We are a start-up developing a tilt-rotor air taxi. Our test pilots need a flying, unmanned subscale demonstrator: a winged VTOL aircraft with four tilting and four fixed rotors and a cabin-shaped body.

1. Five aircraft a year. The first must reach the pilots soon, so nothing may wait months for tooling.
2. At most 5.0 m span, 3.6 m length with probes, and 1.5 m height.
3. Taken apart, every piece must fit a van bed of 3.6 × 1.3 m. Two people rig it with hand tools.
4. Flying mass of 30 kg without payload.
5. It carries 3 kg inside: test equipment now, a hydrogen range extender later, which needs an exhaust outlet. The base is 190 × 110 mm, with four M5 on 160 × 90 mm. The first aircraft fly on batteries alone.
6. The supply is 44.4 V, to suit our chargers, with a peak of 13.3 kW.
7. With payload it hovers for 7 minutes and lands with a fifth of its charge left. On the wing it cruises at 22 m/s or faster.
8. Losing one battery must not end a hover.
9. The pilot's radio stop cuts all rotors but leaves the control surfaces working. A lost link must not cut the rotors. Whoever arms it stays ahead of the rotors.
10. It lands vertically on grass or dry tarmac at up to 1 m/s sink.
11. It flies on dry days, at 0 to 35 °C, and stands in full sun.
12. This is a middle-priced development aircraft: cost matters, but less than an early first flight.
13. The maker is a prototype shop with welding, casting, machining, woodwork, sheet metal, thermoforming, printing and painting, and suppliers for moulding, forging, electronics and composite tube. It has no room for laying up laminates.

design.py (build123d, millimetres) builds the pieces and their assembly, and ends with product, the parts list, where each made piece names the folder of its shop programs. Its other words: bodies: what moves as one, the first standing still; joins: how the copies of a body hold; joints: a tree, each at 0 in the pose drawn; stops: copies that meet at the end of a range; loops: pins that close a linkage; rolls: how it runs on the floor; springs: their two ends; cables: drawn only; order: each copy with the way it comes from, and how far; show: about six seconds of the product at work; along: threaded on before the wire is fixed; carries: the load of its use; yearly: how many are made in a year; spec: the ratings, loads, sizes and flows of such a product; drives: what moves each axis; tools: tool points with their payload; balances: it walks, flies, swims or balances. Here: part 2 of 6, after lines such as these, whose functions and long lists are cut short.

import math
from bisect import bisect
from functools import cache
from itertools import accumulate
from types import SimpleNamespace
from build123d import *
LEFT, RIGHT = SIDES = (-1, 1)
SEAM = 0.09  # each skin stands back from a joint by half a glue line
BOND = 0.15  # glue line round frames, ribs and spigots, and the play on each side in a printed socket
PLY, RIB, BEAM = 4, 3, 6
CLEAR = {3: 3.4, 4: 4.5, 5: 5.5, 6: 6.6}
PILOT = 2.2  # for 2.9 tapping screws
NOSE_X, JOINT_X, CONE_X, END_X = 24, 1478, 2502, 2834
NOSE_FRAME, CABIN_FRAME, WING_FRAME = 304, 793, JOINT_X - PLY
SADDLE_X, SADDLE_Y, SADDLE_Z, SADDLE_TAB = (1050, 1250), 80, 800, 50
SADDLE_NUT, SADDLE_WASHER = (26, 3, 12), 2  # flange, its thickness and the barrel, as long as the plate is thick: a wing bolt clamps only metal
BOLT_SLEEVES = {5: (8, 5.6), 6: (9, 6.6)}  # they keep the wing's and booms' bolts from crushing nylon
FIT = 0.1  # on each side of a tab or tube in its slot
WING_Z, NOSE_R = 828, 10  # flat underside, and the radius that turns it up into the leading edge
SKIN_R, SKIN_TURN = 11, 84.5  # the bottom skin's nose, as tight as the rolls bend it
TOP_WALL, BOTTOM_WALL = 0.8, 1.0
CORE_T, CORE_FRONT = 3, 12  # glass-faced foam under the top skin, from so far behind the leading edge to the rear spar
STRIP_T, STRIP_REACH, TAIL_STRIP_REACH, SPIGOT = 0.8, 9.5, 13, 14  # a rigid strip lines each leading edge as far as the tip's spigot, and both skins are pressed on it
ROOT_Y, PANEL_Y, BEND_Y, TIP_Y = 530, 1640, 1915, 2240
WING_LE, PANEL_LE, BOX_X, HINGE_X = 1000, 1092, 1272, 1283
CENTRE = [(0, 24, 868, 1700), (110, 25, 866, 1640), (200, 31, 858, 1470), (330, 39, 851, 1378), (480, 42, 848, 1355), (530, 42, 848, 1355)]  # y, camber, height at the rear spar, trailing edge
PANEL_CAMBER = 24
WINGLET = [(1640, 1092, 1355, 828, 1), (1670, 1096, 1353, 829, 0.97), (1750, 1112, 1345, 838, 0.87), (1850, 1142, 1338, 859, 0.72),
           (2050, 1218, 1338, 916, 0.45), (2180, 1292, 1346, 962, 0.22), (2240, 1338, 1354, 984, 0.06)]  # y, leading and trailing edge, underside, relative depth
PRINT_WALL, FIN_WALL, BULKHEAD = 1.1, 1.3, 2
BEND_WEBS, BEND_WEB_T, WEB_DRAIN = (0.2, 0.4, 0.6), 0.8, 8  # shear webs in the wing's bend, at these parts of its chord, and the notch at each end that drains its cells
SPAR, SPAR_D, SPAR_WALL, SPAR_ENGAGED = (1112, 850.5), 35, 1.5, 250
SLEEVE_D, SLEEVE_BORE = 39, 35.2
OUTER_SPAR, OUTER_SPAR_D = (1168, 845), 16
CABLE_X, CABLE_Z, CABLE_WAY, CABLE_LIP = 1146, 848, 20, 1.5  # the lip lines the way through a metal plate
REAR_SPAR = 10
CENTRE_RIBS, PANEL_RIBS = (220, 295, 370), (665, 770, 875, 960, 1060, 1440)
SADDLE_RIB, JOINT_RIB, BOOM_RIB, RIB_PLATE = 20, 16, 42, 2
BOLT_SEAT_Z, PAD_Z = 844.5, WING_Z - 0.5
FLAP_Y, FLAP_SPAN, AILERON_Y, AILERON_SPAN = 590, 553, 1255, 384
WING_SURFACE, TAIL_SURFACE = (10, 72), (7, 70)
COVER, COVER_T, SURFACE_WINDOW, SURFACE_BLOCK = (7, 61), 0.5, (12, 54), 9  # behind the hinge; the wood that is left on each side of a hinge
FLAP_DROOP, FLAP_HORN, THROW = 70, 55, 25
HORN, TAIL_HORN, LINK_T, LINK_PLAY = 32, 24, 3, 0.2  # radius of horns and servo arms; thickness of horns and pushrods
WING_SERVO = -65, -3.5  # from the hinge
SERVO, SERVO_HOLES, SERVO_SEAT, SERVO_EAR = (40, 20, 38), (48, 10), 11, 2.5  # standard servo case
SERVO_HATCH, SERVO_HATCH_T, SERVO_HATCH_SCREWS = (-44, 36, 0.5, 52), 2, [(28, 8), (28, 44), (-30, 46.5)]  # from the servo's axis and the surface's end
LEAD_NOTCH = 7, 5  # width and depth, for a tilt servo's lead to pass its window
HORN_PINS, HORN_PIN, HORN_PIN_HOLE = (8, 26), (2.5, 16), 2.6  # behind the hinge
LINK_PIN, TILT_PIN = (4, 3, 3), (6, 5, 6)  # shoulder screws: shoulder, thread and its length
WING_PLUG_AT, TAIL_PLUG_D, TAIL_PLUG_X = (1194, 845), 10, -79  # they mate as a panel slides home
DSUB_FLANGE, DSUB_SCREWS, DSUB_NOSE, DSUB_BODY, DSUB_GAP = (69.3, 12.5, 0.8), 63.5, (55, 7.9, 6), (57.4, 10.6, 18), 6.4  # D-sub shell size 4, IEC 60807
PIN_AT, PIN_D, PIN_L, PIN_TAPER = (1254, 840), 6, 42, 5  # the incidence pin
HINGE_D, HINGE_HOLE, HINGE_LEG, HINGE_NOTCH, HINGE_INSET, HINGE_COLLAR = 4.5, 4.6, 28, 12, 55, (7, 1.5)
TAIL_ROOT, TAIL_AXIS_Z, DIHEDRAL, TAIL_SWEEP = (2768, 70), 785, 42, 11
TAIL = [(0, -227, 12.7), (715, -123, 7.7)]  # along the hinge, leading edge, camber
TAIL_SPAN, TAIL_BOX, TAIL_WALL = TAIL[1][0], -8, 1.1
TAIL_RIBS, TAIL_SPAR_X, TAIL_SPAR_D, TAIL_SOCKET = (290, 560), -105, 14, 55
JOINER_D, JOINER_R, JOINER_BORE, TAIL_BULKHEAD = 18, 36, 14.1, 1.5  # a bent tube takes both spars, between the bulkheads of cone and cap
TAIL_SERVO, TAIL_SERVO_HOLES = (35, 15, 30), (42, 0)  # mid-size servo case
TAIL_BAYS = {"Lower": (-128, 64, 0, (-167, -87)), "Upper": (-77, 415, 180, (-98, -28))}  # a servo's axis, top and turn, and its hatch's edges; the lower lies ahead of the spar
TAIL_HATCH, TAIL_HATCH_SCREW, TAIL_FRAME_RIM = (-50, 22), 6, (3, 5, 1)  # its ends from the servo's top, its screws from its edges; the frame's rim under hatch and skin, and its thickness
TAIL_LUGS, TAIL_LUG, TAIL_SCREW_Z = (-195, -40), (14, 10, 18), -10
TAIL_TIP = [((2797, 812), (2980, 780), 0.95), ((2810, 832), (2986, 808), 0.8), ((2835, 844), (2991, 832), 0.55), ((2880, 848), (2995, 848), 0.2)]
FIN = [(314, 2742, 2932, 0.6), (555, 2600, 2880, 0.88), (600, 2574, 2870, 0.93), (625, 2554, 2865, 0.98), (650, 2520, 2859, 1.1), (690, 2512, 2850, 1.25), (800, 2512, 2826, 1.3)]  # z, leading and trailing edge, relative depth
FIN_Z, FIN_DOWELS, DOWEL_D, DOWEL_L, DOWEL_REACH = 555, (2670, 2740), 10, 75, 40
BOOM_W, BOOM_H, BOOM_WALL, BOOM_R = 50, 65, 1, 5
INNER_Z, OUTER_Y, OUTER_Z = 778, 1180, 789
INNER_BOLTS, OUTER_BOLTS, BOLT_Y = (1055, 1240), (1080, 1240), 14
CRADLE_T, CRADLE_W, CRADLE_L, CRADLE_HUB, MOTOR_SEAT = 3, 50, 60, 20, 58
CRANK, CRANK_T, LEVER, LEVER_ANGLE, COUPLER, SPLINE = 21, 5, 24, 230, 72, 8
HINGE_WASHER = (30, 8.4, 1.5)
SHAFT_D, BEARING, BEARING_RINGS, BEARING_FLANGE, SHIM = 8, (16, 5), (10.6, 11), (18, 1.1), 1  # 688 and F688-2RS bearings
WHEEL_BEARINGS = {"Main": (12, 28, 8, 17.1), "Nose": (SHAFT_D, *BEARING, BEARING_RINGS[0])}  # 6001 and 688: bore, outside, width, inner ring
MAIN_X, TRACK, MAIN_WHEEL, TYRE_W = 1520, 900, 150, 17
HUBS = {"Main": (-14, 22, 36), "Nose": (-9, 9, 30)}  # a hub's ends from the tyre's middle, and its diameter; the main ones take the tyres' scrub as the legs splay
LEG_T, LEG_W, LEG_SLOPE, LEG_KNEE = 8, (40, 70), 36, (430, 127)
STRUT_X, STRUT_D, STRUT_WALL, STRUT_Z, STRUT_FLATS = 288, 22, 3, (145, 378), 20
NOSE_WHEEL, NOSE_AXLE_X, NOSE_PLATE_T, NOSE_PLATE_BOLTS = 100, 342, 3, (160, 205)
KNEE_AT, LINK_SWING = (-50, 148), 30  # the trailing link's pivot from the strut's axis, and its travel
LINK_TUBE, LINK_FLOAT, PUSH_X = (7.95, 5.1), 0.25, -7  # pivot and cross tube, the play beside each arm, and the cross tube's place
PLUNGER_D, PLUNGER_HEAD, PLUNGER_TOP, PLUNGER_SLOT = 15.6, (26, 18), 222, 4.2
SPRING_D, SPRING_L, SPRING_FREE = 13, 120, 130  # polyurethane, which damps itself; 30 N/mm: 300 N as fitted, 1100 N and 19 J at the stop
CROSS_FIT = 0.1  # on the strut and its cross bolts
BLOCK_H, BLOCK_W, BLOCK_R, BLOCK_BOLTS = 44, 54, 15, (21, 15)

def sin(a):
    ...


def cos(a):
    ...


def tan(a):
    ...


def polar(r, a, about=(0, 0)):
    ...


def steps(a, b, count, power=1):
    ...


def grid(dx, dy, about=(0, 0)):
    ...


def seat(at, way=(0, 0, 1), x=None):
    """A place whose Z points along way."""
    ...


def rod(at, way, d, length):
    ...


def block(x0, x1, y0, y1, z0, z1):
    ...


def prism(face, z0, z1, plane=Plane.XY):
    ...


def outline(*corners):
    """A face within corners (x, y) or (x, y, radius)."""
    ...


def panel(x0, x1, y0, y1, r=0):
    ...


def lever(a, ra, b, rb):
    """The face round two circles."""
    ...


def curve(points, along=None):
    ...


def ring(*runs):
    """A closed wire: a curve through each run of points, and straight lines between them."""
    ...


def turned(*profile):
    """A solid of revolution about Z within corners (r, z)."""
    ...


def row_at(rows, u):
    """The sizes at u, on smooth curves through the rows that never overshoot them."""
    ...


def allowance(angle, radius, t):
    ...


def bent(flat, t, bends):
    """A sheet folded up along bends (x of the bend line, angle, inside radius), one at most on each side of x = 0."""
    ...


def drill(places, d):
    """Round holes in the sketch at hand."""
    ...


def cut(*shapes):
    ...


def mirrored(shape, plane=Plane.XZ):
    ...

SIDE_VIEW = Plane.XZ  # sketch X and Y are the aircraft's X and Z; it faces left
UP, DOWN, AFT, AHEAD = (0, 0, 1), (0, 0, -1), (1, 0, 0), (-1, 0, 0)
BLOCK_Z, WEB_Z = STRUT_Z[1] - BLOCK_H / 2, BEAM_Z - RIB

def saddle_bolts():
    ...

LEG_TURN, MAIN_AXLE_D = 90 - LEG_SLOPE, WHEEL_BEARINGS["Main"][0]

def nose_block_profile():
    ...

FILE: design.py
def make_nose_block():
    with BuildPart() as mount:
        with BuildSketch():
            add(nose_block_profile())
            drill([(0, 0)], STRUT_D + CROSS_FIT)
        extrude(amount=BLOCK_H / 2, both=True)
        cut(rod((0, -30, 0), (0, 1, 0), 5 + CROSS_FIT, 60))
        cut(*[rod((NOSE_FRAME - STRUT_X, y, z), AHEAD, 4, 14) for y, z in grid(2 * BLOCK_BOLTS[0], 2 * BLOCK_BOLTS[1])])
    return mount.part


STRUT_FLAT_TOP = NOSE_PLATE_BOLTS[1] + 15


def make_nose_strut():
    with BuildPart() as strut:
        with BuildSketch(Plane.XY.offset(STRUT_Z[0])):
            Circle(STRUT_D / 2)
            drill([(0, 0)], STRUT_D - 2 * STRUT_WALL)
        extrude(amount=STRUT_Z[1] - STRUT_Z[0])
        cut(*[block(-20, 20, *sorted((s * STRUT_FLATS / 2, s * 20)), 0, STRUT_FLAT_TOP) for s in SIDES])
        cut(rod((0, -20, BLOCK_Z), (0, 1, 0), 5 + CROSS_FIT, 40), *[rod((0, -20, z), (0, 1, 0), 4 + CROSS_FIT, 40) for z in NOSE_PLATE_BOLTS])
    return strut.part


@cache
def make_nose_plate():
    low, top = ((0, z) for z in NOSE_PLATE_BOLTS)
    with BuildPart() as plate:
        with BuildSketch():
            add([lever(KNEE_AT, 10, top, 10), lever(top, 10, low, 10), lever(KNEE_AT, 5, low, 5)])
            drill([low, top], 4 + CROSS_FIT)
            drill([KNEE_AT], SHAFT_D)
        extrude(amount=NOSE_PLATE_T)
    return plate.part


# The wheel trails on two arms. Their cross tube lifts a plunger against a spring in the strut; the plates' bolts, in its slots, end the stroke.
AXLE_AT = NOSE_AXLE_X - STRUT_X, NOSE_WHEEL / 2
LINK_ANGLE = math.degrees(math.atan2(AXLE_AT[1] - KNEE_AT[1], AXLE_AT[0] - KNEE_AT[0]))
PUSH_R = (PUSH_X - KNEE_AT[0]) / cos(LINK_ANGLE)
PUSH_AT, PUSH_END = (polar(PUSH_R, LINK_ANGLE + swing, KNEE_AT) for swing in (0, LINK_SWING))
STROKE, LINK_W = PUSH_END[1] - PUSH_AT[1], STRUT_FLATS + 2 * (NOSE_PLATE_T + LINK_FLOAT)
PLUNGER_FOOT, SEAT_L = PUSH_AT[1] - PLUNGER_HEAD[1] / 2, BLOCK_Z + 8 - PLUNGER_TOP - SPRING_L


@cache
def make_nose_arm():
    with BuildPart() as arm:
        with BuildSketch():
            add(lever(KNEE_AT, 10, AXLE_AT, 11))
            drill([KNEE_AT, PUSH_AT], 5 + CROSS_FIT)
            drill([AXLE_AT], SHAFT_D)
        extrude(amount=NOSE_PLATE_T)
    return arm.part


def plunger_slots():
    """Each slot's two centres (x, z) and its width: the cross tube's, then the bolts'."""
    play, reach = (PLUNGER_SLOT - 4) / 2, max(-PUSH_X, PUSH_END[0]) + 0.3
    return [((-reach, PUSH_AT[1]), (reach, PUSH_AT[1]), SHAFT_D + 0.05)] + [((0, z - STROKE + play), (0, z - play), PLUNGER_SLOT) for z in NOSE_PLATE_BOLTS]


def plunger_profile():
    (d, height), r = PLUNGER_HEAD, PLUNGER_D / 2
    return [(r - 0.8, PLUNGER_TOP), (r, PLUNGER_TOP - 0.8), (r, PLUNGER_FOOT + height), (d / 2, PLUNGER_FOOT + height), (d / 2, PLUNGER_FOOT)]


def make_nose_plunger():
    with BuildPart() as plunger:
        add(turned((0, PLUNGER_TOP), *plunger_profile(), (0, PLUNGER_FOOT)))
        with BuildSketch(SIDE_VIEW):
            add([lever(a, width / 2, b, width / 2) for a, b, width in plunger_slots()])
        extrude(amount=PLUNGER_HEAD[0], both=True, mode=Mode.SUBTRACT)
    return plunger.part


def seat_profile():
    r = PLUNGER_D / 2
    return [(r - 0.8, SEAT_L), (r, SEAT_L - 0.8), (r, 0)]


SEAT_BOLT_Z = BLOCK_Z - PLUNGER_TOP - SPRING_L


def make_spring_seat():
    """The nose block's cross bolt holds it in the strut."""
    with BuildPart() as plug:
        add(turned((0, SEAT_L), *seat_profile(), (0, 0)))
        cut(rod((0, -PLUNGER_D, SEAT_BOLT_Z), (0, 1, 0), 5 + CROSS_FIT, 2 * PLUNGER_D))
    return plug.part


HUB_W = {kind: far - near for kind, (near, far, _) in HUBS.items()}
MAIN_SPACER = TRACK / 2 + HUBS["Main"][0] - LEG_KNEE[0] - LEG_T / 2  # one lies on each side of the hub
AXLE_ENDS, AXLE_PLAY = {8: (13, 3, 13), 12: (17, 4, 19)}, 0.02  # the head across flats, its thickness, and the thread's length; the play in the bearings
AXLES = {"Main axle": (MAIN_AXLE_D, HUB_W["Main"] + 2 * MAIN_SPACER + LEG_T), "Nose axle": (SHAFT_D, LINK_W + 2 * NOSE_PLATE_T), "Tilt shaft": (SHAFT_D, CRADLE_W + 2 * CRADLE_T + HINGE_WASHER[2])}  # diameter, grip
SPACER_TUBES = {8: (10.5, 8.1), 12: (16, 12.2), 5: BOLT_SLEEVES[5]}
SPACERS = {"Bearing shim": (8, SHIM), "Wheel tube": (8, HUB_W["Nose"] - 2 * BEARING[1]), "Nose spacer": (8, (LINK_W - HUB_W["Nose"]) / 2), "Tilt tube": (8, CRADLE_W - 2 * SHIM - 2 * BEARING[1]),
           "Hub tube": (12, HUB_W["Main"] - 2 * WHEEL_BEARINGS["Main"][2]), "Wheel spacer": (12, MAIN_SPACER), "Half sleeve": (5, BOLT_SEAT_Z - PAD_Z)}  # the bolt through it, length


def axle_length(name):
    d, grip = AXLES[name]
    return grip + AXLE_ENDS[d][2] - 2


@cache
def make_axle(name):
    """A pin with a hexagon head and a threaded end; the shank points to -Z."""
    d, length = AXLES[name][0], axle_length(name)
    (flats, head, _), r = AXLE_ENDS[d], (d - AXLE_PLAY) / 2
    with BuildPart() as pin:
        with BuildSketch():
            RegularPolygon(flats / 2, 6, major_radius=False)
        extrude(amount=head)
        add(turned((0, -length), (r - 0.9, -length), (r, 0.9 - length), (r, 0), (0, 0)))
    return pin.part


def make_spacer(name):
    bolt, length = SPACERS[name]
    return make_tube(*SPACER_TUBES[bolt], length)


# ---------------------------------------------------------------- Wing

LE_Z = WING_Z + NOSE_R
CHORDWISE = [(1 - cos(a)) * 0.7 + 0.3 * (a / 90) ** 2 for a in steps(0, 90, 19)]
PANEL_SWEEP = math.degrees(math.atan((PANEL_LE - WING_LE) / (PANEL_Y - ROOT_Y)))


def foil_curve(x0, x1, camber, end, depth=0):
    """One side of an aerofoil's fixed part: from the leading edge at x0 to the height end at x1, depth under the skin."""
    def at(u):
        return Vector(x0 + (x1 - x0) * u, 2.82 * camber * math.sqrt(u) * (1 - u) * (1 - u / 4) + end * u)

    points = [(x0 + depth, 0)]
    for u in CHORDWISE[1:]:
        way = (at(u + 1e-5) - at(u - 1e-5)).normalized()
        p = at(u) + (Vector(way.Y, -way.X) * depth if u < 0.999 else Vector(0, -depth / way.X))
        points.append((p.X, p.Y))
    return points


def wing_row(y):
    """Leading edge, camber and height at the rear spar."""
    if abs(y) <= ROOT_Y:
        return WING_LE, *row_at(CENTRE, abs(y))[:2]
    return row_at([(ROOT_Y, WING_LE, *CENTRE[-1][1:3]), (PANEL_Y, PANEL_LE, PANEL_CAMBER, CENTRE[-1][2])], abs(y))


def wing_top(y, depth=0):
    le, camber, height = wing_row(y)
    return [(x, y, LE_Z + max(z, SEAM)) for x, z in foil_curve(le, BOX_X - SEAM, camber, height - LE_Z, depth)]


CENTRE_STATIONS, PANEL_STATIONS = steps(SEAM - ROOT_Y, ROOT_Y - SEAM, 61), (ROOT_Y + 2 * SEAM, PANEL_Y - SEAM)
END_BOLTS = [(x, s * (ROOT_Y - BOLT_Y)) for s in SIDES for x in INNER_BOLTS]
PANEL_BOLTS = [(x, ROOT_Y + BOLT_Y) for x in INNER_BOLTS] + [(x, OUTER_Y + s * BOLT_Y) for x in OUTER_BOLTS for s in SIDES]
HEAD_HOLE, PAD_D, FAIRING_Z = {5: 10.5, 6: 12.5}, 13, WING_Z + BOTTOM_WALL + SEAM


def fairing_edge(y, depth=0):
    """Where the root fairing, straight from the rear spar down, meets the bottom skin."""
    _, height, edge = row_at(CENTRE, abs(y))
    return edge - depth * math.hypot(height - FAIRING_Z, edge - BOX_X) / (height - FAIRING_Z), y, FAIRING_Z


def make_centre_top_skin():
    with BuildPart() as skin:
        add(Solid.make_loft([ring(wing_top(y), [fairing_edge(y)], [fairing_edge(y, TOP_WALL)], wing_top(y, TOP_WALL)[::-1]) for y in CENTRE_STATIONS]))
        cut(*[rod((*p, LE_Z), UP, HEAD_HOLE[6], 60) for p in saddle_bolts()], *[rod((*p, LE_Z), UP, HEAD_HOLE[5], 60) for p in END_BOLTS])
    return skin.part


@cache
def make_panel_top_skin_right():
    with BuildPart() as skin:
        add(Solid.make_loft([ring(wing_top(y), wing_top(y, TOP_WALL)[::-1]) for y in PANEL_STATIONS], ruled=True))
        cut(*[rod((*p, LE_Z), UP, HEAD_HOLE[5], 60) for p in PANEL_BOLTS])
    return skin.part


def make_panel_top_skin_left():
    return mirrored(make_panel_top_skin_right())


NOSE_BEND, NOSE_REACH = allowance(SKIN_TURN, SKIN_R - BOTTOM_WALL, BOTTOM_WALL), SKIN_R * sin(SKIN_TURN)
BOTTOM_BASE = 100  # a bottom skin's origin lies this far behind its nose
BOTTOM_BENDS = [(-BOTTOM_BASE - NOSE_BEND / 2, SKIN_TURN, SKIN_R - BOTTOM_WALL)]
CENTRE_BOTTOM_SEAT = Pos(WING_LE + NOSE_REACH + BOTTOM_BASE, 0, WING_Z)


def panel_bottom_seat(side):
    return Pos(WING_LE, side * ROOT_Y, WING_Z) * Rot(0, 0, -side * PANEL_SWEEP) * Pos(NOSE_REACH + BOTTOM_BASE, 0)


def centre_bottom_flat():
    nose, end = WING_LE + NOSE_REACH - NOSE_BEND, ROOT_Y - SEAM
    with BuildSketch() as flat:
        add(Face(ring([(nose, end)], [(nose, -end)], [fairing_edge(y)[:2] for y in CENTRE_STATIONS])))
        drill(saddle_bolts() + END_BOLTS, PAD_D + 1)
        cut(panel(CABLE_X - 20, CABLE_X + 20, -50, 50, 15), *[Pos(CABLE_X, s * (ROOT_Y - BOLT_Y)) * panel(-CABLE_WAY / 2, CABLE_WAY / 2, -9, 9, 3) for s in SIDES])
        cut(panel(BOX_X + 25, JOINT_X - 25, -70, 70, 30))  # over the cabin
    return Pos(-CENTRE_BOTTOM_SEAT.position.X, 0) * flat.sketch


def make_centre_bottom_skin():
    with BuildPart() as skin:
        add(bent(centre_bottom_flat(), BOTTOM_WALL, BOTTOM_BENDS))
    return skin.part


def panel_bottom_flat(side):
    def local(x, y):
        return tuple((panel_bottom_seat(side).inverse() * Pos(x, side * y, WING_Z)).position)[:2]

    y0, y1 = PANEL_STATIONS
    near, far = side * 1.2, side * ((PANEL_Y - ROOT_Y) / cos(PANEL_SWEEP) - 0.2)
    nose = [(-BOTTOM_BASE + 2, far), (-BOTTOM_BASE - NOSE_BEND, far), (-BOTTOM_BASE - NOSE_BEND, near), (-BOTTOM_BASE + 2, near)]
    with BuildSketch() as flat:
        add(outline(*nose, local(WING_LE + 16, y0), local(BOX_X, y0), local(BOX_X, y1), local(PANEL_LE + 16, y1)))
        drill([local(*p) for p in PANEL_BOLTS], PAD_D + 1)
        slots = [((HINGE_X + WING_SERVO[0] - 24, y - LINK_T / 2), (HINGE_X + WING_SERVO[0] + 20, y - LINK_T / 2), 3.5) for y in (FLAP_Y, AILERON_Y)]
        cut(*[lever(local(*a), r, local(*b), r) for a, b, r in slots + [((CABLE_X, OUTER_Y - 14), (CABLE_X, OUTER_Y + 4), 10)]])
        for y in (FLAP_Y, AILERON_Y):
            cut(outline(*[(*local(WING_SERVO_AT[0] + u, y + v), r) for u, v, r in servo_hatch_corners(2 * BOND)]))
    return flat.sketch


def make_panel_bottom_skin(side):
    with BuildPart() as skin:
        add(bent(panel_bottom_flat(side), BOTTOM_WALL, BOTTOM_BENDS))
    return skin.part


def nose_strip_face(y, depth):
    """Two runs of points, so deep under the top skin's nose and under the bottom skin's bend."""
    skin, r = curve(wing_top(y, TOP_WALL + depth)), SKIN_R - BOTTOM_WALL - depth
    lower = [Vector(wing_row(y)[0] + NOSE_REACH - r * sin(a), y, WING_Z + SKIN_R - r * cos(a)) for a in steps(SKIN_TURN, 0, 7)]
    return [skin.position_at(u / skin.length) for u in steps(28, 3.5, 8)] + lower[:1], lower


def nose_strip(stations):
    return Solid.make_loft([ring(*nose_strip_face(y, BOND), *[run[::-1] for run in nose_strip_face(y, BOND + STRIP_T)[::-1]]) for y in stations])


def make_centre_nose_strip():
    with BuildPart() as strip_:
        add(nose_strip(CENTRE_STATIONS))
        split(bisect_by=Plane.YZ.offset(WING_LE + STRIP_REACH), keep=Keep.BOTTOM)
    return strip_.part


PANEL_STRIP = 2, PANEL_Y - ROOT_Y - SPIGOT  # its ends along the leading edge


def leading_edge(side):
    return Pos(WING_LE, side * ROOT_Y, LE_Z) * Rot(0, 0, -side * PANEL_SWEEP)


@cache
def make_panel_nose_strip_right():
    with BuildPart() as strip_:
        add(leading_edge(RIGHT).inverse() * nose_strip(steps(*PANEL_STATIONS, 5)))
        add(block(-5, STRIP_REACH, *PANEL_STRIP, -50, 50), mode=Mode.INTERSECT)
    return strip_.part


def make_panel_nose_strip_left():
    return mirrored(make_panel_nose_strip_right())


def wing_room(y0, y1, inset=0, core=0, front=0):
    """The room inside the wing between two stations, less a glue line, from so far behind the leading edge."""
    back = BOX_X - (RIB if y0 < ROOT_Y else REAR_SPAR) - FIT - inset
    depth, floor = TOP_WALL + core + BOND + inset, WING_Z + BOTTOM_WALL + SEAM + inset
    top = [(max(p[0], q[0]), min(p[2], q[2])) for p, q in zip(wing_top(y0, depth), wing_top(y1, depth))] if y0 < ROOT_Y else [(p[0], p[2]) for p in wing_top(y1, depth)]
    top[0] = top[0][0] + BOTTOM_WALL - TOP_WALL, top[0][1]
    x, r = top[0][0], top[0][1] - floor + SKIN_R - NOSE_R
    nose = [Edge.make_line(top[-1], (top[-1][0], floor)), Edge.make_line((top[-1][0], floor), (x + r, floor)),
            Edge.make_three_point_arc((x + r, floor), polar(r, 225, (x + r, floor + r)), top[0])]
    return (Face(Wire([curve(top), *nose])) & panel(wing_row(y1)[0] + front, back, 0, 2000)).faces()[0]


RIB_NOSE = STRIP_REACH + 0.5


def rib_outline(y0, y1, cored=False):
    """A rib's nose backs the nose strip. A plain rib passes under the core; the core ends at a rib that carries bolts."""
    nose = wing_room(y0, y1, STRIP_T + BOND) & panel(0, wing_row(y1)[0] + RIB_NOSE + 1.5, 0, 2000)
    return (wing_room(y0, y1, core=(CORE_T + SEAM) * cored, front=RIB_NOSE + cored) + nose).faces()[0]


def cable_way(margin=0):
    half = CABLE_WAY / 2 + margin
    return Pos(CABLE_X, CABLE_Z) * panel(-half, half, -half, half, 6 + margin)


def servo_holes(at, size=SERVO, holes=SERVO_HOLES):
    return list(dict.fromkeys(grid(*holes, (at[0] + (size[1] - size[0]) / 2, at[1]))))


def servo_window(at, size=SERVO):
    return Pos(*at) * panel(size[1] / 2 - size[0] - BOND, size[1] / 2 + BOND, -size[1] / 2 - BOND, size[1] / 2 + BOND)


def lead_notch(x):
    """In the end of a servo's window, which lies at x."""
    width, depth = LEAD_NOTCH
    return lever((x - width, 0), width / 2, (x + depth - width / 2, 0), width / 2)


WING_SERVO_AT = HINGE_X + WING_SERVO[0], LE_Z - WING_SERVO[1]
SPAR_END, OUTER_SPAR_START, SLEEVE_L = OUTER_Y + BOOM_RIB / 2 + RIB_PLATE, PANEL_RIBS[3], 2 * ROOT_Y - 4
CORES = {"Centre": (SADDLE_Y + SADDLE_RIB / 2, ROOT_Y - BOLT_Y - JOINT_RIB / 2), "Inner": (ROOT_Y + BOLT_Y + JOINT_RIB / 2, 2 * OUTER_Y - SPAR_END), "Outer": (SPAR_END, PANEL_Y - SPIGOT)}


@cache
def make_core_right(bay):
    """It is warmed and bonded into the top skin, and makes a sandwich of it that neither air load nor sunshine buckles."""
    (y0, y1), centre = (y - s * 0.5 for y, s in zip(CORES[bay], SIDES)), bay == "Centre"
    back = BOX_X - (RIB if centre else REAR_SPAR) - 0.5
    with BuildPart() as core:
        add(Solid.make_loft([ring(wing_top(y, TOP_WALL + SEAM), wing_top(y, TOP_WALL + SEAM + CORE_T)[::-1]) for y in (CENTRE_STATIONS[30:] if centre else PANEL_STATIONS)], ruled=not centre))
        with BuildSketch(Plane.XY.offset(WING_Z)):
            add(outline((wing_row(y0)[0] + CORE_FRONT, y0), (back, y0), (back, y1), (wing_row(y1)[0] + CORE_FRONT, y1)))
            if centre:
                cut(panel(SPAR[0] - 12, SPAR[0] + 10, 0, 180, 8))  # the spar's sleeve comes close to the skin here
        extrude(amount=80, mode=Mode.INTERSECT)
    return core.part


def make_core_left(bay):
    return mirrored(make_core_right(bay))


def servo_hatch_corners(margin=0):
    x0, x1, y0, y1 = (v + s * margin for v, s in zip(SERVO_HATCH, 2 * SIDES))
    return [(x, y, 4 + margin) for x, y in ((x0, y0), (x1, y0), (x1, y1), (x0, y1))]


@cache
def make_servo_hatch_right():
    """A cover, flush in the bottom skin, that comes out with its servo, which drops in between two posts; the origin lies under the servo's axis."""
    axis = 0, WING_SERVO_AT[1] - WING_Z
    with BuildPart() as hatch:
        with BuildSketch():
            add(outline(*servo_hatch_corners()))
            drill(SERVO_HATCH_SCREWS, CLEAR[3])
        extrude(amount=SERVO_HATCH_T)
        with BuildSketch(Plane.XZ.offset(-1 - SERVO_SEAT)):
            add(Pos(-SERVO[0] / 4, 0) * panel(-SERVO_HOLES[0] / 2 - 4.5, SERVO_HOLES[0] / 2 + 4.5, SERVO_HATCH_T, axis[1] + SERVO[1] / 2))
            cut(servo_window(axis))
            drill(servo_holes(axis), PILOT)
        extrude(amount=-7)
    return hatch.part


def make_servo_hatch_left():
    return mirrored(make_servo_hatch_right())


@cache
def make_servo_frame_right():
    """Bonded on the bottom skin round three sides of the hatch."""
    x0, x1, y0, y1 = SERVO_HATCH
    with BuildPart() as rim:
        with BuildSketch(Plane.XY.offset(BOTTOM_WALL + SEAM)):
            add(panel(x0 - 6, x1 + 6, y0, y1 + 6, 3))
            cut(panel(x0 + 4, x1 - 16, -10, SERVO[2] + 3, 2))
        extrude(amount=6)
        with BuildSketch(Plane.XY.offset(SERVO_HATCH_T)):
            with Locations(*SERVO_HATCH_SCREWS):
                Circle(4)
        extrude(amount=8)
        cut(prism(outline(*servo_hatch_corners(2 * BOND)), 0, SERVO_HATCH_T), *[rod((*p, 0), UP, PILOT, 12) for p in SERVO_HATCH_SCREWS])
    return rim.part


def make_servo_frame_left():
    return mirrored(make_servo_frame_right())


@cache
def make_rib(y):
    le = wing_row(y)[0]
    with BuildPart() as rib:
        with BuildSketch():
            add(rib_outline(y, y + RIB, cored=True))
            if y < SPAR_END:
                drill([SPAR], (SLEEVE_D if y < ROOT_Y else SPAR_D) + 2 * FIT)
            if y >= OUTER_SPAR_START:
                drill([OUTER_SPAR], OUTER_SPAR_D + 2 * FIT)
            if y < SPAR_END:
                cut(cable_way())
            if le < SPAR[0] - 70:
                cut(lever((le + 26, 845), 8, (SPAR[0] - 38, 849), 12))
            cut(lever((1194, 845), 9, (1240, 841), 6))
        extrude(amount=RIB)
    return rib.part


SADDLE_SEAT_Z, SADDLE_TOP = BOLT_SEAT_Z + 5, SADDLE_Z + BEAM + SADDLE_WASHER


def pockets(y0, y1, rim, bolts, *keep):
    """What a printed rib can spare inside its rim, beside its bolts and the faces to keep."""
    with BuildSketch() as spare:
        add(wing_room(y0, y1, rim, front=RIB_NOSE + rim))
        cut(*[panel(x - PAD_D / 2 - 0.5, x + PAD_D / 2 + 0.5, 0, 2000) for x in bolts], *keep)
    return [f for f in spare.faces() if f.area > 60]


def disc(at, d):
    return Pos(*at) * Face(Wire.make_circle(d / 2))


def bolt_seats(bolts, d, pad_z):
    """A rib's pads, which reach through the bottom skin, and its bores for each bolt's sleeve and head."""
    pads = [rod((x, pad_z, y), (0, 1, 0), PAD_D, WING_Z + 2.5 - pad_z) for x, y in bolts]
    bores = [rod((x, z, y), (0, 1, 0), bore, 100) for x, y in bolts for z, bore in ((pad_z, BOLT_SLEEVES[d][0] + 2 * BOND), (SADDLE_SEAT_Z if d == 6 else BOLT_SEAT_Z, HEAD_HOLE[d]))]
    return pads, bores


def cable_drop():
    """Where a boom's leads turn down out of the wing."""
    return panel(CABLE_X - CABLE_WAY / 2, CABLE_X + CABLE_WAY / 2, WING_Z, CABLE_Z)

@cache
def make_saddle_rib():
    """A rim round a web, with a collar for the spar's sleeve. Like the other printed ribs, it lies as the plywood ones do."""
    half, span = SADDLE_RIB / 2, (SADDLE_Y - SADDLE_RIB / 2, SADDLE_Y + SADDLE_RIB / 2)
    pads, bores = bolt_seats([(x, 0) for x in SADDLE_X], 6, SADDLE_TOP)
    with BuildPart() as rib:
        add(prism(rib_outline(*span), -half, half))
        cut(*[prism(f, s * 1.5, s * half) for f in pockets(*span, 2.5, SADDLE_X, disc(SPAR, SLEEVE_D + 10)) for s in SIDES])
        add(pads)
        cut(rod((*SPAR, -half), UP, SLEEVE_D + 2 * BOND, 2 * half), prism(cable_way(), -half, half), *bores)
    return rib.part


SLEEVES = {"Saddle sleeve": (6, SADDLE_SEAT_Z - SADDLE_TOP), "Inner sleeve": (5, BOLT_SEAT_Z - INNER_Z - BOOM_H / 2), "Outer sleeve": (5, BOLT_SEAT_Z - OUTER_Z - BOOM_H / 2)}


def make_sleeve(name):
    bolt, length = SLEEVES[name]
    return make_tube(*BOLT_SLEEVES[bolt], length)


# The booms' ribs are nylon blocks that seat the bolts, bonded to 7075 plates that carry their load to the spar
JOINT_FACE = BOLT_Y - JOINT_RIB / 2  # from the wing's joint to the ribs on both sides of it
PLUG_SCREWS = [(WING_PLUG_AT[0] + s * DSUB_SCREWS / 2, WING_PLUG_AT[1]) for s in SIDES]


def plug_window(width, height):
    return Pos(*WING_PLUG_AT) * panel(-width / 2, width / 2, -height / 2, height / 2, 2)


def joint_span(side, *offsets):
    """Stations inboard (-1) or outboard (1) of the joint."""
    return sorted(ROOT_Y + side * offset for offset in offsets)


def joint_rib(side, spar_d, pin_bore):
    half, span = JOINT_RIB / 2, joint_span(side, JOINT_FACE, JOINT_FACE + JOINT_RIB)
    pads, bores = bolt_seats([(x, 0) for x in INNER_BOLTS], 5, PAD_Z)
    spare = pockets(*span, 2, INNER_BOLTS, disc(SPAR, spar_d + 5), panel(INNER_BOLTS[1], 2000, 0, 2000), panel(SPAR[0], CABLE_X + CABLE_WAY / 2 + 2, 0, 2000))
    with BuildPart() as rib:
        with BuildSketch():
            add(rib_outline(*span))
            cut(*spare)
            drill([SPAR], spar_d + 2 * BOND)
            drill([PIN_AT], pin_bore)
            cut(cable_way())
        extrude(amount=half, both=True)
        add(pads)
        cut(*bores)
        if side < 0:
            cut(prism(cable_drop(), 2 - half, half - 2), prism(Pos(0, CABLE_Z - WING_Z - CABLE_WAY / 2 - 2) * cable_drop(), -half, half))  # with room for the leads' bends
    return rib.part


def rib_plate_outline(span, spar_d, le):
    with BuildSketch() as flat:
        add(rib_outline(*span) & panel(le, 2000, 0, 2000))
        drill([SPAR], spar_d + 2 * FIT)
    return flat.sketch


@cache
def make_joint_plate(side):
    """It takes the wing's connector and incidence pin: bonded in the root plate, the pin slides into a slot of the end plate."""
    with BuildPart() as plate:
        with BuildSketch():
            add(rib_plate_outline(joint_span(side, JOINT_FACE, JOINT_FACE - RIB_PLATE), SPAR_D if side > 0 else SLEEVE_D, INNER_BOLTS[0] - 12))
            cut(plug_window(DSUB_BODY[0] + 1, DSUB_BODY[1] + 1), lever((1062, 851), 11, (1073, 853), 12), lever((1145, 846), 7, (1145, 860), 7))
            drill(PLUG_SCREWS, 3)
            with Locations(PIN_AT):
                SlotOverall(PIN_D + (0.4 if side > 0 else 2), PIN_D + 2 * FIT, mode=Mode.SUBTRACT)
        extrude(amount=RIB_PLATE)
    return plate.part


def pin_profile():
    return [(PIN_D / 2 - 1.5, PIN_L), (PIN_D / 2, PIN_L - PIN_TAPER), (PIN_D / 2, 0)]


@cache
def make_incidence_pin():
    with BuildPart() as pin:
        add(turned((0, PIN_L), *pin_profile(), (0, 0)))
    return pin.part


@cache
def make_end_rib():
    return joint_rib(-1, SLEEVE_D, PIN_D + 2.5)


@cache
def make_root_rib():
    return joint_rib(1, SPAR_D, PIN_D + 2 * BOND)


BOOM_RIB_SPAN = OUTER_Y - BOOM_RIB / 2, OUTER_Y + BOOM_RIB / 2


@cache
def make_boom_rib():
    half = BOOM_RIB / 2
    pads, bores = bolt_seats([(x, s * BOLT_Y) for x in OUTER_BOLTS for s in SIDES], 5, PAD_Z)
    spare = pockets(*BOOM_RIB_SPAN, 1.5, OUTER_BOLTS, disc(SPAR, SPAR_D + 3.5), disc(OUTER_SPAR, OUTER_SPAR_D + 3.5), cable_way(CABLE_LIP), panel(CABLE_X - CABLE_WAY / 2 - CABLE_LIP, OUTER_SPAR[0], 0, OUTER_SPAR[1]))
    with BuildPart() as rib:
        with BuildSketch():
            add(rib_outline(*BOOM_RIB_SPAN))
            cut(*spare)
            drill([SPAR], SPAR_D + 2 * BOND)
            drill([OUTER_SPAR], OUTER_SPAR_D + 2 * BOND)
        extrude(amount=half, both=True)
        add([prism(cable_way(CABLE_LIP), -half - RIB_PLATE - 1, half + RIB_PLATE + 1), *pads])
        cut(prism(cable_way(), -BOOM_RIB, BOOM_RIB), prism(cable_drop(), 4 - half, half - 4), *bores)
    return rib.part


@cache
def make_boom_rib_plate():
    with BuildPart() as plate:
        with BuildSketch():
            add(rib_plate_outline((BOOM_RIB_SPAN[1], SPAR_END), SPAR_D, OUTER_BOLTS[0] - 10))
            drill([OUTER_SPAR], OUTER_SPAR_D + 2 * FIT)
            cut(cable_way(CABLE_LIP + BOND), lever((1192, 846), 8, (1222, 843), 6))
        extrude(amount=RIB_PLATE)
    return plate.part


def make_centre_web():
    top = [wing_top(y, TOP_WALL + 0.1)[-1][1:] for y in CENTRE_STATIONS]
    with BuildPart() as web:
        with BuildSketch():
            add(Face(ring(top, [(top[-1][0], FAIRING_Z)], [(top[0][0], FAIRING_Z)])))
        extrude(amount=RIB)
    return web.part


def strip(corners, length):
    with BuildPart() as piece:
        with BuildSketch():
            add(outline(*corners))
        extrude(amount=length)
    return piece.part


def drilled_spar(corners, length, hinges):
    """A rear spar in the axes of its hinge line, drilled for the hinges' legs."""
    with BuildPart() as spar:
        add(strip(corners, length))
        cut(*[rod((0, 0, z), AHEAD, HINGE_HOLE, 30) for z in hinges])
    return spar.part


def hinge_stations(span):
    return HINGE_INSET, span / 2, span - HINGE_INSET


WING_BOX = BOX_X - HINGE_X
WING_SPAR_SECTION = [(WING_BOX, NOSE_R - BOTTOM_WALL - SEAM), (WING_BOX - REAR_SPAR, NOSE_R - BOTTOM_WALL - SEAM), (WING_BOX - REAR_SPAR, -11.2), (WING_BOX, -9)]  # Y points down
WING_SPAR_L = PANEL_Y - ROOT_Y - 2 * BOND
WING_HINGES = [y - ROOT_Y - BOND + z for y, span in ((FLAP_Y, FLAP_SPAN), (AILERON_Y, AILERON_SPAN)) for z in hinge_stations(span)]


def rear_spar_hinges(side):
    return [z if side > 0 else WING_SPAR_L - z for z in WING_HINGES]


def make_rear_spar(side):
    return drilled_spar(WING_SPAR_SECTION, WING_SPAR_L, rear_spar_hinges(side))


FILLER_SECTION = [(WING_BOX + SEAM, 10), (WING_BOX + SEAM, -10), (WING_SURFACE[1], 8), (WING_SURFACE[1], 10)]
FILLERS = {"Root filler": (ROOT_Y + BOND, FLAP_Y - LINK_T - 1), "Boom filler": (FLAP_Y + FLAP_SPAN + 1, AILERON_Y - LINK_T - 1)}


@cache
def make_filler(name):
    return strip(FILLER_SECTION, FILLERS[name][1] - FILLERS[name][0])


def closed_foil(top, bottom, edge):
    """A whole aerofoil as (share of the chord, height, side), from the trailing edge at (x, height) = edge round the nose and back."""
    chord = edge[0] - top[0][0]

    def to_edge(p):
        return [(p[0] + (edge[0] - p[0]) * f, p[1] + (edge[1] - p[1]) * f) for f in (0.25, 0.5, 0.75, 1)]

    return [((x - top[0][0]) / chord, z, side) for run, side in (((top + to_edge(top[-1]))[::-1], 1), ((bottom + to_edge(bottom[-1]))[1:], -1)) for x, z in run]


def foil_wire(foil, le, te, up, depth, hollow=0):
    """A section between two edge points, depth times as deep as the foil. With hollow, the room inside a wall of that thickness."""
    le, te, up = Vector(le), Vector(te), Vector(up)
    flat = min(z for _, z, _ in foil) >= 0
    section = [(v, z * depth + side * 0.8 * v ** 4 * (1 + side * flat)) for v, z, side in foil]
    if hollow:
        return ring(*[[le + (te - le) * v + up * z for v, z in run] for run in foil_room(section, (te - le).length, hollow)])
    points = [le + (te - le) * v + up * z for v, z in section]
    along = [0, *accumulate(math.hypot(250 * (p[0] - q[0]), p[1] - q[1]) ** 0.75 for p, q in zip(foil, foil[1:]))]
    return Wire([curve(points, along), Edge.make_line(points[-1], points[0])])


def foil_room(section, chord, wall):
    """The upper and lower side of a section's inside; nose and trailing edge stay solid."""
    nose = min(range(len(section)), key=lambda k: section[k][0])

    def inside(rows, v, side):
        z, rise = row_at(rows, v)[0], row_at(rows, v + 0.005)[0] - row_at(rows, v - 0.005)[0]
        return z - side * wall * math.hypot(1, rise / (0.01 * chord))

    room = []
    for v in steps(4 * wall / chord, 0.88, 14, 1.6):
        top, bottom = inside(section[nose::-1], v, 1), inside(section[nose:], v, -1)
        room.append((v, (top + bottom) / 2, max((top - bottom) / 2, 0.2)))
    return [(v, z + half) for v, z, half in room[::-1]], [(v, z - half) for v, z, half in room]


WING_FOIL = closed_foil([(x, z + NOSE_R) for x, z in foil_curve(PANEL_LE, BOX_X, PANEL_CAMBER, CENTRE[-1][2] - LE_Z)],
                        [polar(NOSE_R, a, (PANEL_LE + NOSE_R, NOSE_R)) for a in steps(180, 270, 6)] + [(x, 0) for x in steps(PANEL_LE + NOSE_R, BOX_X, 13, 1.6)[1:]],
                        (HINGE_X + WING_SURFACE[1], 0))
TIP_PEGS = (1205, 1250)


def winglet(y0, y1, hollow=0):
    sections = []
    for y in steps(y0, y1, 3 + int((y1 - y0) / 35)):
        le, te, z, depth = row_at(WINGLET, y)
        sections.append(foil_wire(WING_FOIL, (le, y, z), (te, y, z), UP, depth, hollow))
    return Solid.make_loft(sections)


def tip_pegs(d, y0, length):
    return [rod((x, y0, row_at(WINGLET, BEND_Y)[2] + 9), (0, 1, 0), d, length) for x in TIP_PEGS]


def bend_web(chord):
    """It runs from bulkhead to bulkhead and holds the bend's skins apart, which the tip's lift would press together."""
    def spot(y):
        le, te, z, _ = row_at(WINGLET, y)
        return le + chord * (te - le), y, z

    with BuildPart() as web:
        with BuildSketch(Plane.XY.offset(WING_Z)):
            add(lever(spot(PANEL_Y)[:2], BEND_WEB_T / 2, spot(BEND_Y)[:2], BEND_WEB_T / 2))
        extrude(amount=80)
        cut(*[rod(Vector(spot(y)) + (-10, 0, WEB_DRAIN), (1, 0, 0), WEB_DRAIN, 20) for y in (PANEL_Y + WEB_DRAIN / 2, BEND_Y - WEB_DRAIN / 2)])
    return web.part


@cache
def make_wing_bend_right():
    spigot, webs = Plane.XZ.offset(-PANEL_Y), [bend_web(chord) for chord in BEND_WEBS]
    with BuildPart() as bend:
        add(winglet(PANEL_Y, BEND_Y))
        cut(winglet(PANEL_Y + BULKHEAD, BEND_Y - BULKHEAD, PRINT_WALL).cut(*webs))
        with BuildSketch(spigot):
            add(wing_room(PANEL_Y, PANEL_Y))
            cut(wing_room(PANEL_Y, PANEL_Y, 2))
            with Locations(OUTER_SPAR):
                Circle(OUTER_SPAR_D / 2 + 2)
        extrude(amount=SPIGOT)
        cut(*[rod((x, PANEL_Y - 15, OUTER_SPAR[1]), (0, 1, 0), d, 20) for x, d in ((OUTER_SPAR[0], OUTER_SPAR_D + 2 * BOND), (1130, 12), (1215, 12))])
        cut(*tip_pegs(8 + 2 * BOND, BEND_Y - 4, 6))
    return bend.part


def make_wing_bend_left():
    return mirrored(make_wing_bend_right())


@cache
def make_wing_tip_right():
    with BuildPart() as tip:
        add(winglet(BEND_Y + SEAM, TIP_Y))
        cut(winglet(BEND_Y + BULKHEAD, TIP_Y - 90, PRINT_WALL))
        add(tip_pegs(8, BEND_Y - 6, 7))
        cut(*tip_pegs(4.5, BEND_Y - 7, 11))
    return tip.part


def make_wing_tip_left():
    return mirrored(make_wing_tip_right())


# ---------------------------------------------------------------- Control surfaces: origin on the hinge line, the flat face and the horn toward +Y

def surface_middle(half, chord):
    """The angle from the flat face to the middle of the wedge, whose faces both leave the round nose on a tangent."""
    return math.degrees(math.atan2(half - 2, chord) + math.asin(half / math.hypot(chord, half - 2))) / 2


def surface_corners(half, chord, rebate=0):
    """From the nose along the flat face and back along the other, each with a rebate for its cover."""
    slope, (x0, x1) = 2 * surface_middle(half, chord), (x + s * FIT for x, s in zip(COVER, SIDES))
    face = [(0, half)] + [(x0, half), (x0, half - rebate), (x1, half - rebate), (x1, half)] * bool(rebate)
    return face + [(chord, half), (chord, half - 2)] + [polar(x, slope, polar(y, slope - 90)) for x, y in face[::-1]]


def surface_section(half, chord, rebate=0):
    """The nose is round about the hinge, so its gap of 1 to the rear spar is the same at every angle."""
    corners = surface_corners(half, chord, rebate)
    return Face(Wire([*Wire.make_polygon(corners, close=False).edges(), Edge.make_three_point_arc(corners[-1], (-half, 0), corners[0])]))


def surface_windows(span):
    blocks = [SURFACE_BLOCK, *hinge_stations(span), span - SURFACE_BLOCK]
    return [panel(*SURFACE_WINDOW, a + SURFACE_BLOCK, b - SURFACE_BLOCK, 6) for a, b in zip(blocks, blocks[1:])]


def cover_seats(size, span):
    """The outer faces of both covers."""
    return [Rot(0, 0, (1 - s) * surface_middle(*size)) * seat((sum(COVER) / 2, s * size[0], span / 2), (0, s, 0), AFT) for s in SIDES]


RUDDER_FEET = [bay[1] + 1 + LINK_T for bay in TAIL_BAYS.values()]  # each stands on its horn
SURFACES = {"Flap": (WING_SURFACE, FLAP_SPAN), "Aileron": (WING_SURFACE, AILERON_SPAN),
            "Ruddervator": (TAIL_SURFACE, RUDDER_FEET[1] - LINK_T - 1 - RUDDER_FEET[0]), "Upper ruddervator": (TAIL_SURFACE, TAIL_SPAN - 1 - RUDDER_FEET[1])}
HORNS = {"Flap": (WING_SURFACE, FLAP_HORN, HORN), "Aileron": (WING_SURFACE, 90, HORN), "Ruddervator": (TAIL_SURFACE, 90 + surface_middle(*TAIL_SURFACE), TAIL_HORN)}
LINKS = {"Wing pushrod": (math.hypot(*WING_SERVO), LINK_PIN[0]), "Tail pushrod": (-TAIL_BAYS["Lower"][0], LINK_PIN[0]), "Upper tail pushrod": (-TAIL_BAYS["Upper"][0], LINK_PIN[0]),
         "Tilt coupler": (COUPLER, TILT_PIN[0])}
REBATE = COVER_T + SEAM
HORN_PIN_DEPTH = HORN_PIN[1] - LINK_T + 1


def horn_pins(half, chord):
    """In the middle of the wedge."""
    return [(x, x * tan(surface_middle(half, chord))) for x in HORN_PINS]


def hinge_notch():
    return lever((-20, 0), HINGE_NOTCH / 2, (0, 0), HINGE_NOTCH / 2)


@cache
def make_surface(size, span):
    with BuildPart() as surface:
        with BuildSketch():
            add(surface_section(*size, REBATE))
        extrude(amount=span)
        with BuildSketch(Plane.XZ):
            add(surface_windows(span))
        extrude(amount=2 * size[0], both=True, mode=Mode.SUBTRACT)
        for z in hinge_stations(span):
            cut(prism(Pos(0, z) * hinge_notch(), -20, 20, Plane.XZ), rod((0, 0, z), polar(1, surface_middle(*size)), HINGE_HOLE, HINGE_LEG))  # the leg bottoms in it
        for z, way in ((0, UP), (span, DOWN)):  # the horn goes on either end
            cut(*[rod((*p, z), way, HORN_PIN_HOLE, HORN_PIN_DEPTH) for p in horn_pins(*size)])
    return surface.part


@cache
def make_cover(name):
    with BuildPart() as cover:
        with BuildSketch():
            Rectangle(COVER[1] - COVER[0], SURFACES[name][1])
        extrude(amount=COVER_T)
    return cover.part


@cache
def make_horn(size, angle, radius):
    half, tip = size[0], polar(radius, angle)
    with BuildPart() as horn:
        with BuildSketch():
            add(surface_section(*size) - panel(36, 100, -50, 50))
            add(lever((max(tip[0] - 1, 5), half / 2), half - 1, tip, 4) - panel(-50, 50, -50, half - 2))
            drill([tip], LINK_PIN[1])
            drill(horn_pins(*size), HORN_PIN_HOLE)
        extrude(amount=LINK_T)
    return horn.part


@cache
def make_link(length, bore):
    with BuildPart() as link:
        with BuildSketch():
            add([lever((0, 0), 3.5, (length, 0), 3.5)])
            with Locations((0, 0), (length, 0)):
                Circle(bore / 2 + 3)
            drill([(0, 0), (length, 0)], bore)
        extrude(amount=LINK_T)
    return link.part


# ---------------------------------------------------------------- Tail

def tail_span(side):
    return Vector(0, side * cos(DIHEDRAL), sin(DIHEDRAL))


def tail_spot(x, span, side):
    return Vector(x, 0, TAIL_AXIS_Z) + tail_span(side) * span


def tail_seat(side):
    aft, span = Vector(AFT), tail_span(side)
    return seat(tail_spot(*TAIL_ROOT, side), span * cos(TAIL_SWEEP) + aft * sin(TAIL_SWEEP), aft * cos(TAIL_SWEEP) - span * sin(TAIL_SWEEP))


def tail_curve(z, depth=0):
    le, camber = row_at(TAIL, z)
    return foil_curve(le, TAIL_BOX, camber, TAIL_SURFACE[0], depth)


def tail_side(z, depth=0):
    return [(x, max(y, SEAM), z) for x, y in tail_curve(z, depth)]


TAIL_STATIONS = (2 * SEAM, TAIL_SPAN - SEAM)
TAIL_FOIL, TAIL_END_FOIL = (closed_foil(tail_curve(z), [(x, -y) for x, y in tail_curve(z)], (TAIL_SURFACE[1], 0)) for z in (0, TAIL_SPAN))


@cache
def tail_layer(outer, inner):
    """The +Y side of a panel, between two depths under its skin."""
    return Solid.make_loft([ring(tail_side(z, outer), tail_side(z, inner)[::-1]) for z in TAIL_STATIONS], ruled=True)


@cache
def tail_room(depth):
    return Solid.make_loft([ring(tail_side(z, depth), [(x, -y, z) for x, y, _ in tail_side(z, depth)[::-1]]) for z in TAIL_STATIONS], ruled=True)


@cache
def make_tail_skin_a():
    with BuildPart() as skin:
        add(tail_layer(0, TAIL_WALL))
    return skin.part


@cache
def make_tail_skin_b():
    return mirrored(make_tail_skin_a())


def tail_hatch_outline(bay, margin=0, r=4):
    _, top, _, (x0, x1) = TAIL_BAYS[bay]
    return panel(x0 - margin, x1 + margin, top + TAIL_HATCH[0] - margin, top + TAIL_HATCH[1] + margin, r + margin)


def tail_hatch_screws(bay):
    """Under their heads, on the +Y side."""
    def height(x, z):
        skin = curve(tail_curve(z))
        return max(p.Y for p in skin.positions(steps(0, 1, 400)) if abs(p.X - x) < 3.5)

    _, top, _, edges = TAIL_BAYS[bay]
    xs, zs = ([end - s * TAIL_HATCH_SCREW for end, s in zip(ends, SIDES)] for ends in (edges, [top + v for v in TAIL_HATCH]))
    return [(x, round(height(x, z) + 0.1, 1), z) for x in xs for z in zs]


def through_panel(face):
    return prism(face, -30, 30, Plane.XZ)


@cache
def make_tail_outer_skin_right():
    with BuildPart() as skin:
        add(make_tail_skin_a())
        cut(*[through_panel(tail_hatch_outline(bay, 2 * BOND)) for bay in TAIL_BAYS])
    return skin.part


def make_tail_outer_skin_left():
    return mirrored(make_tail_outer_skin_right())


@cache
def make_tail_hatch_right(bay):
    """Flush in the outer skin, it comes out with its servo, which drops in between two posts."""
    (x, top, turn, _), (length, width, _), screws = TAIL_BAYS[bay], TAIL_SERVO, tail_hatch_screws(bay)
    middle, half = (width - length) / 2, TAIL_SERVO_HOLES[0] / 2 + 4
    with BuildPart() as hatch:
        with BuildSketch(Plane.XY.offset(top - SERVO_SEAT)):
            add(Pos(x + middle * cos(turn), 0) * panel(-half, half, -width / 2, 20))
            cut(Pos(x, 0) * Rot(0, 0, turn) * servo_window((0, 0), TAIL_SERVO))
            drill([(x + u * cos(turn), v) for u, v in servo_holes((0, 0), TAIL_SERVO, TAIL_SERVO_HOLES)], PILOT)
        extrude(amount=-7)
        add(tail_room(TAIL_WALL / 2), mode=Mode.INTERSECT)
        add(tail_layer(0, TAIL_WALL + SEAM) & through_panel(tail_hatch_outline(bay)))
        add([rod(p, (0, -1, 0), 7, 1) for p in screws])
        cut(*[rod(p, (0, -1, 0), CLEAR[3], 4) for p in screws], through_panel(Pos(x, top + 1 + LINK_T / 2) * lever((-13, 0), 3, (13, 0), 3)))
    return hatch.part


def make_tail_hatch_left(bay):
    return mirrored(make_tail_hatch_right(bay))


@cache
def make_tail_servo_frame(bay):
    """A rim under each skin, and four posts between them for the hatch's screws."""
    (ledge, lap, t), depth, posts = TAIL_FRAME_RIM, TAIL_WALL + SEAM, [(x, z) for x, _, z in tail_hatch_screws(bay)]
    with BuildSketch() as plan:
        add(tail_hatch_outline(bay, lap))
        cut(tail_hatch_outline(bay, -ledge, 15))
        add([disc(p, 8) for p in posts])
    rim = tail_layer(depth, depth + t) & through_panel(plan.face())
    with BuildPart() as frame_:
        add([rim, rim.mirror(Plane.XZ)])
        add([through_panel(disc(p, 6.5)) & tail_room(depth + t / 2) for p in posts])
        cut(*[through_panel(disc(p, PILOT)) for p in posts])
    return frame_.part


TAIL_RIB_Z, TAIL_RIB_T = 0.5, 6
TAIL_NOSE_SEAT = seat((TAIL[0][1], 0, 0), (TAIL[1][1] - TAIL[0][1], 0, TAIL_SPAN), (TAIL_SPAN, 0, TAIL[0][1] - TAIL[1][1]))
TAIL_STRIP = TAIL_RIB_Z + TAIL_RIB_T + 3, TAIL_SPAN - SPIGOT + 4  # its ends along the leading edge


def tail_strip_face(z, depth):
    """Round the nose from flank to flank. The strip's nose is blunter than the skins', and epoxy fills the rest."""
    skin = curve([(x, y, z) for x, y in tail_curve(z, TAIL_WALL + depth)])
    flank = [skin.position_at(u / skin.length) for u in steps(18, 3, 6)]
    return flank + [Vector(row_at(TAIL, z)[0] + TAIL_WALL + depth + 0.7, 0, z)] + [Vector(p.X, -p.Y, z) for p in flank[::-1]]


@cache
def make_tail_nose_strip():
    with BuildPart() as strip_:
        add(TAIL_NOSE_SEAT.inverse() * Solid.make_loft([ring(tail_strip_face(z, SEAM), tail_strip_face(z, SEAM + STRIP_T)[::-1]) for z in steps(*TAIL_STATIONS, 5)]))
        add(block(-5, TAIL_STRIP_REACH, -20, 20, *TAIL_STRIP), mode=Mode.INTERSECT)
    return strip_.part


def tail_rib_outline(z, inset=0, front=0):
    half = tail_curve(z, TAIL_WALL + BOND + inset)[3:]
    return (Face(ring(half, [(x, -y) for x, y in half[::-1]])) & panel(row_at(TAIL, z)[0] + front, TAIL_BOX - REAR_SPAR - FIT, -50, 50)).faces()[0]


@cache
def make_tail_rib(z):
    with BuildPart() as rib:
        with BuildSketch():
            add([tail_rib_outline(z + RIB, front=TAIL_STRIP_REACH + 0.6), tail_rib_outline(z + RIB, STRIP_T + SEAM)])  # its nose backs the strip
            drill([(TAIL_SPAR_X, 0)], TAIL_SPAR_D + 2 * FIT)
            cut(lever((TAIL_SPAR_X + 20, 0), 5, (TAIL_SPAR_X + 60, 0), 3))
        extrude(amount=RIB)
    return rib.part


@cache
def make_tail_root_rib():
    w, t, reach = TAIL_LUG
    with BuildPart() as rib:
        with BuildSketch(Plane.XY.offset(TAIL_RIB_Z)):
            add(tail_rib_outline(TAIL_RIB_Z + TAIL_RIB_T))
            cut(lever((-175, 0), 8, (-128, 0), 10))
            drill([(TAIL_SPAR_X, 0)], TAIL_SPAR_D + 2 * BOND)
            drill([(TAIL_PLUG_X, 0)], TAIL_PLUG_D + 2 * BOND)
        extrude(amount=TAIL_RIB_T)
        add([block(x - w / 2, x + w / 2, -t / 2, t / 2, -reach, TAIL_RIB_Z) for x in TAIL_LUGS])
        chamfer(rib.edges().group_by(Axis.Z)[0], 0.8)
        cut(*[rod((x, -t, TAIL_SCREW_Z), (0, 1, 0), PILOT, 2 * t) for x in TAIL_LUGS])
    return rib.part


TAIL_FILLER_SECTION = [(x, s * y) for x, y, s in ((TAIL_BOX + SEAM, TAIL_SURFACE[0], -1), (TAIL_SURFACE[1], 1, -1), (TAIL_SURFACE[1], 1, 1), (TAIL_BOX + SEAM, TAIL_SURFACE[0], 1))]
TAIL_FILLER_L = TAIL_BAYS["Lower"][1] - BOND


@cache
def make_tail_filler():
    return strip(TAIL_FILLER_SECTION, TAIL_FILLER_L)


TAIL_SPAR_SECTION = [(TAIL_BOX, -5.75), (TAIL_BOX, 5.75), (TAIL_BOX - REAR_SPAR, 6.5), (TAIL_BOX - REAR_SPAR, -6.5)]
TAIL_HINGES = [foot - BOND + z for foot, name in zip(RUDDER_FEET, ("Ruddervator", "Upper ruddervator")) for z in hinge_stations(SURFACES[name][1])]


@cache
def make_tail_rear_spar():
    return drilled_spar(TAIL_SPAR_SECTION, TAIL_SPAN - 2 * BOND, TAIL_HINGES)


def tail_sections(foil, z, rows, hollow=0):
    """Sections in a panel's axes: the square one at z, then those of the rows."""
    def local(x, span):
        return (tail_seat(RIGHT).inverse() * Pos(tail_spot(x, span, RIGHT))).position

    edges = [((row_at(TAIL, z)[0], 0, z), (TAIL_SURFACE[1], 0, z), 1)] + [(local(*le), local(*te), depth) for le, te, depth in rows]
    return [foil_wire(foil, le, te, (0, 1, 0), depth, hollow) for le, te, depth in edges]


@cache
def make_tail_tip():
    with BuildPart() as tip:
        add(Solid.make_loft(tail_sections(TAIL_END_FOIL, TAIL_SPAN, TAIL_TIP)))
        cut(Solid.make_loft(tail_sections(TAIL_END_FOIL, TAIL_SPAN + BULKHEAD, TAIL_TIP[:-1], PRINT_WALL)))
        with BuildSketch(Plane.XY.offset(TAIL_SPAN)):  # spigot
            add(tail_rib_outline(TAIL_SPAN))
            cut(lever((-105, 0), 4, (-30, 0), 3.5))
        extrude(amount=-12)
        cut(*[rod((x, 0, TAIL_SPAN - 1), UP, 5, 5) for x in (-90, -45)])
    return tip.part


def fin(z0, z1, count, hollow=0):
    sections = []
    for z in steps(z0, z1, count):
        le, te, depth = row_at(FIN if z1 > FIN_Z else FIN[:2], z)
        sections.append(foil_wire(TAIL_FOIL, (le, 0, z), (te, 0, z), (0, 1, 0), depth, hollow))
    return Solid.make_loft(sections, ruled=count == 2)


def fin_dowels(d, z0, z1):
    return [rod((x, 0, z0), UP, d, z1 - z0) for x in FIN_DOWELS]


def make_ventral_fin():
    bottom = FIN[0][0]
    with BuildPart() as blade:
        add(fin(bottom, FIN_Z, 2))
        webs = [block(x - 1, x + 1, -20, 20, FIN_Z - 2 * DOWEL_REACH, FIN_Z) for x in FIN_DOWELS]
        cut(fin(bottom + BULKHEAD, FIN_Z - BULKHEAD, 2, FIN_WALL).cut(*webs, *fin_dowels(DOWEL_D + 4, FIN_Z - DOWEL_REACH, FIN_Z)))
        cut(*fin_dowels(DOWEL_D + 2 * BOND, FIN_Z - DOWEL_REACH + 2, FIN_Z), *[rod((x, 0, FIN_Z - 4), UP, 10, 5) for x in (2640, 2705)])
    return blade.part


def tail_screw_seats(side):
    """On the outer face of that stub."""
    return [tail_seat(side) * seat((x, side * 7.5, TAIL_SCREW_Z), (0, side, 0)) for x in TAIL_LUGS]


SPAR_FOOT, SPAR_WAY = (tail_seat(RIGHT) * Pos(TAIL_SPAR_X, 0)).position, Plane(tail_seat(RIGHT)).z_dir
JOINER_ARM, JOINER_HALF = SPAR_FOOT.Y / SPAR_WAY.Y, math.degrees(math.asin(SPAR_WAY.Y))  # from where the spars' axes meet to a panel's root; half their angle
JOINER_SEAT = seat(SPAR_FOOT - SPAR_WAY * JOINER_ARM, (SPAR_WAY.X, 0, SPAR_WAY.Z), (SPAR_WAY.Z, 0, -SPAR_WAY.X))


def joiner_arm(side, length=JOINER_ARM - 0.5):
    return Vector(0, side * sin(JOINER_HALF), cos(JOINER_HALF)) * length


def vee(d, length):
    with BuildPart() as bar:
        with BuildLine() as path:
            FilletPolyline(joiner_arm(LEFT, length), (0, 0, 0), joiner_arm(RIGHT, length), radius=JOINER_R)
        with BuildSketch(Plane(joiner_arm(LEFT, length), z_dir=joiner_arm(LEFT))):
            Circle(d / 2)
        sweep(path=path.wires()[0])
    return bar.part.solid()


def make_tail_joiner():
    """It carries each panel's root moment across to the other: 70 MPa with full ruddervator at 30 m/s."""
    with BuildPart() as tube:
        add(vee(JOINER_D, joiner_arm(LEFT).length))
        cut(vee(TAIL_SPAR_D, JOINER_ARM), *[rod(joiner_arm(s), -joiner_arm(s), JOINER_BORE, TAIL_SOCKET + 1) for s in SIDES])
    return tube.part


def behind_seam(offset=0):
    """Cone and cap part in the joiner's plane, and upright below it."""
    x, z = JOINER_SEAT.position.X + offset, JOINER_SEAT.position.Z
    return prism(outline((x, 500), (3100, 500), (3100, z + 150), (x + 150 * SPAR_WAY.X / SPAR_WAY.Z, z + 150), (x, z)), -150, 150, SIDE_VIEW)
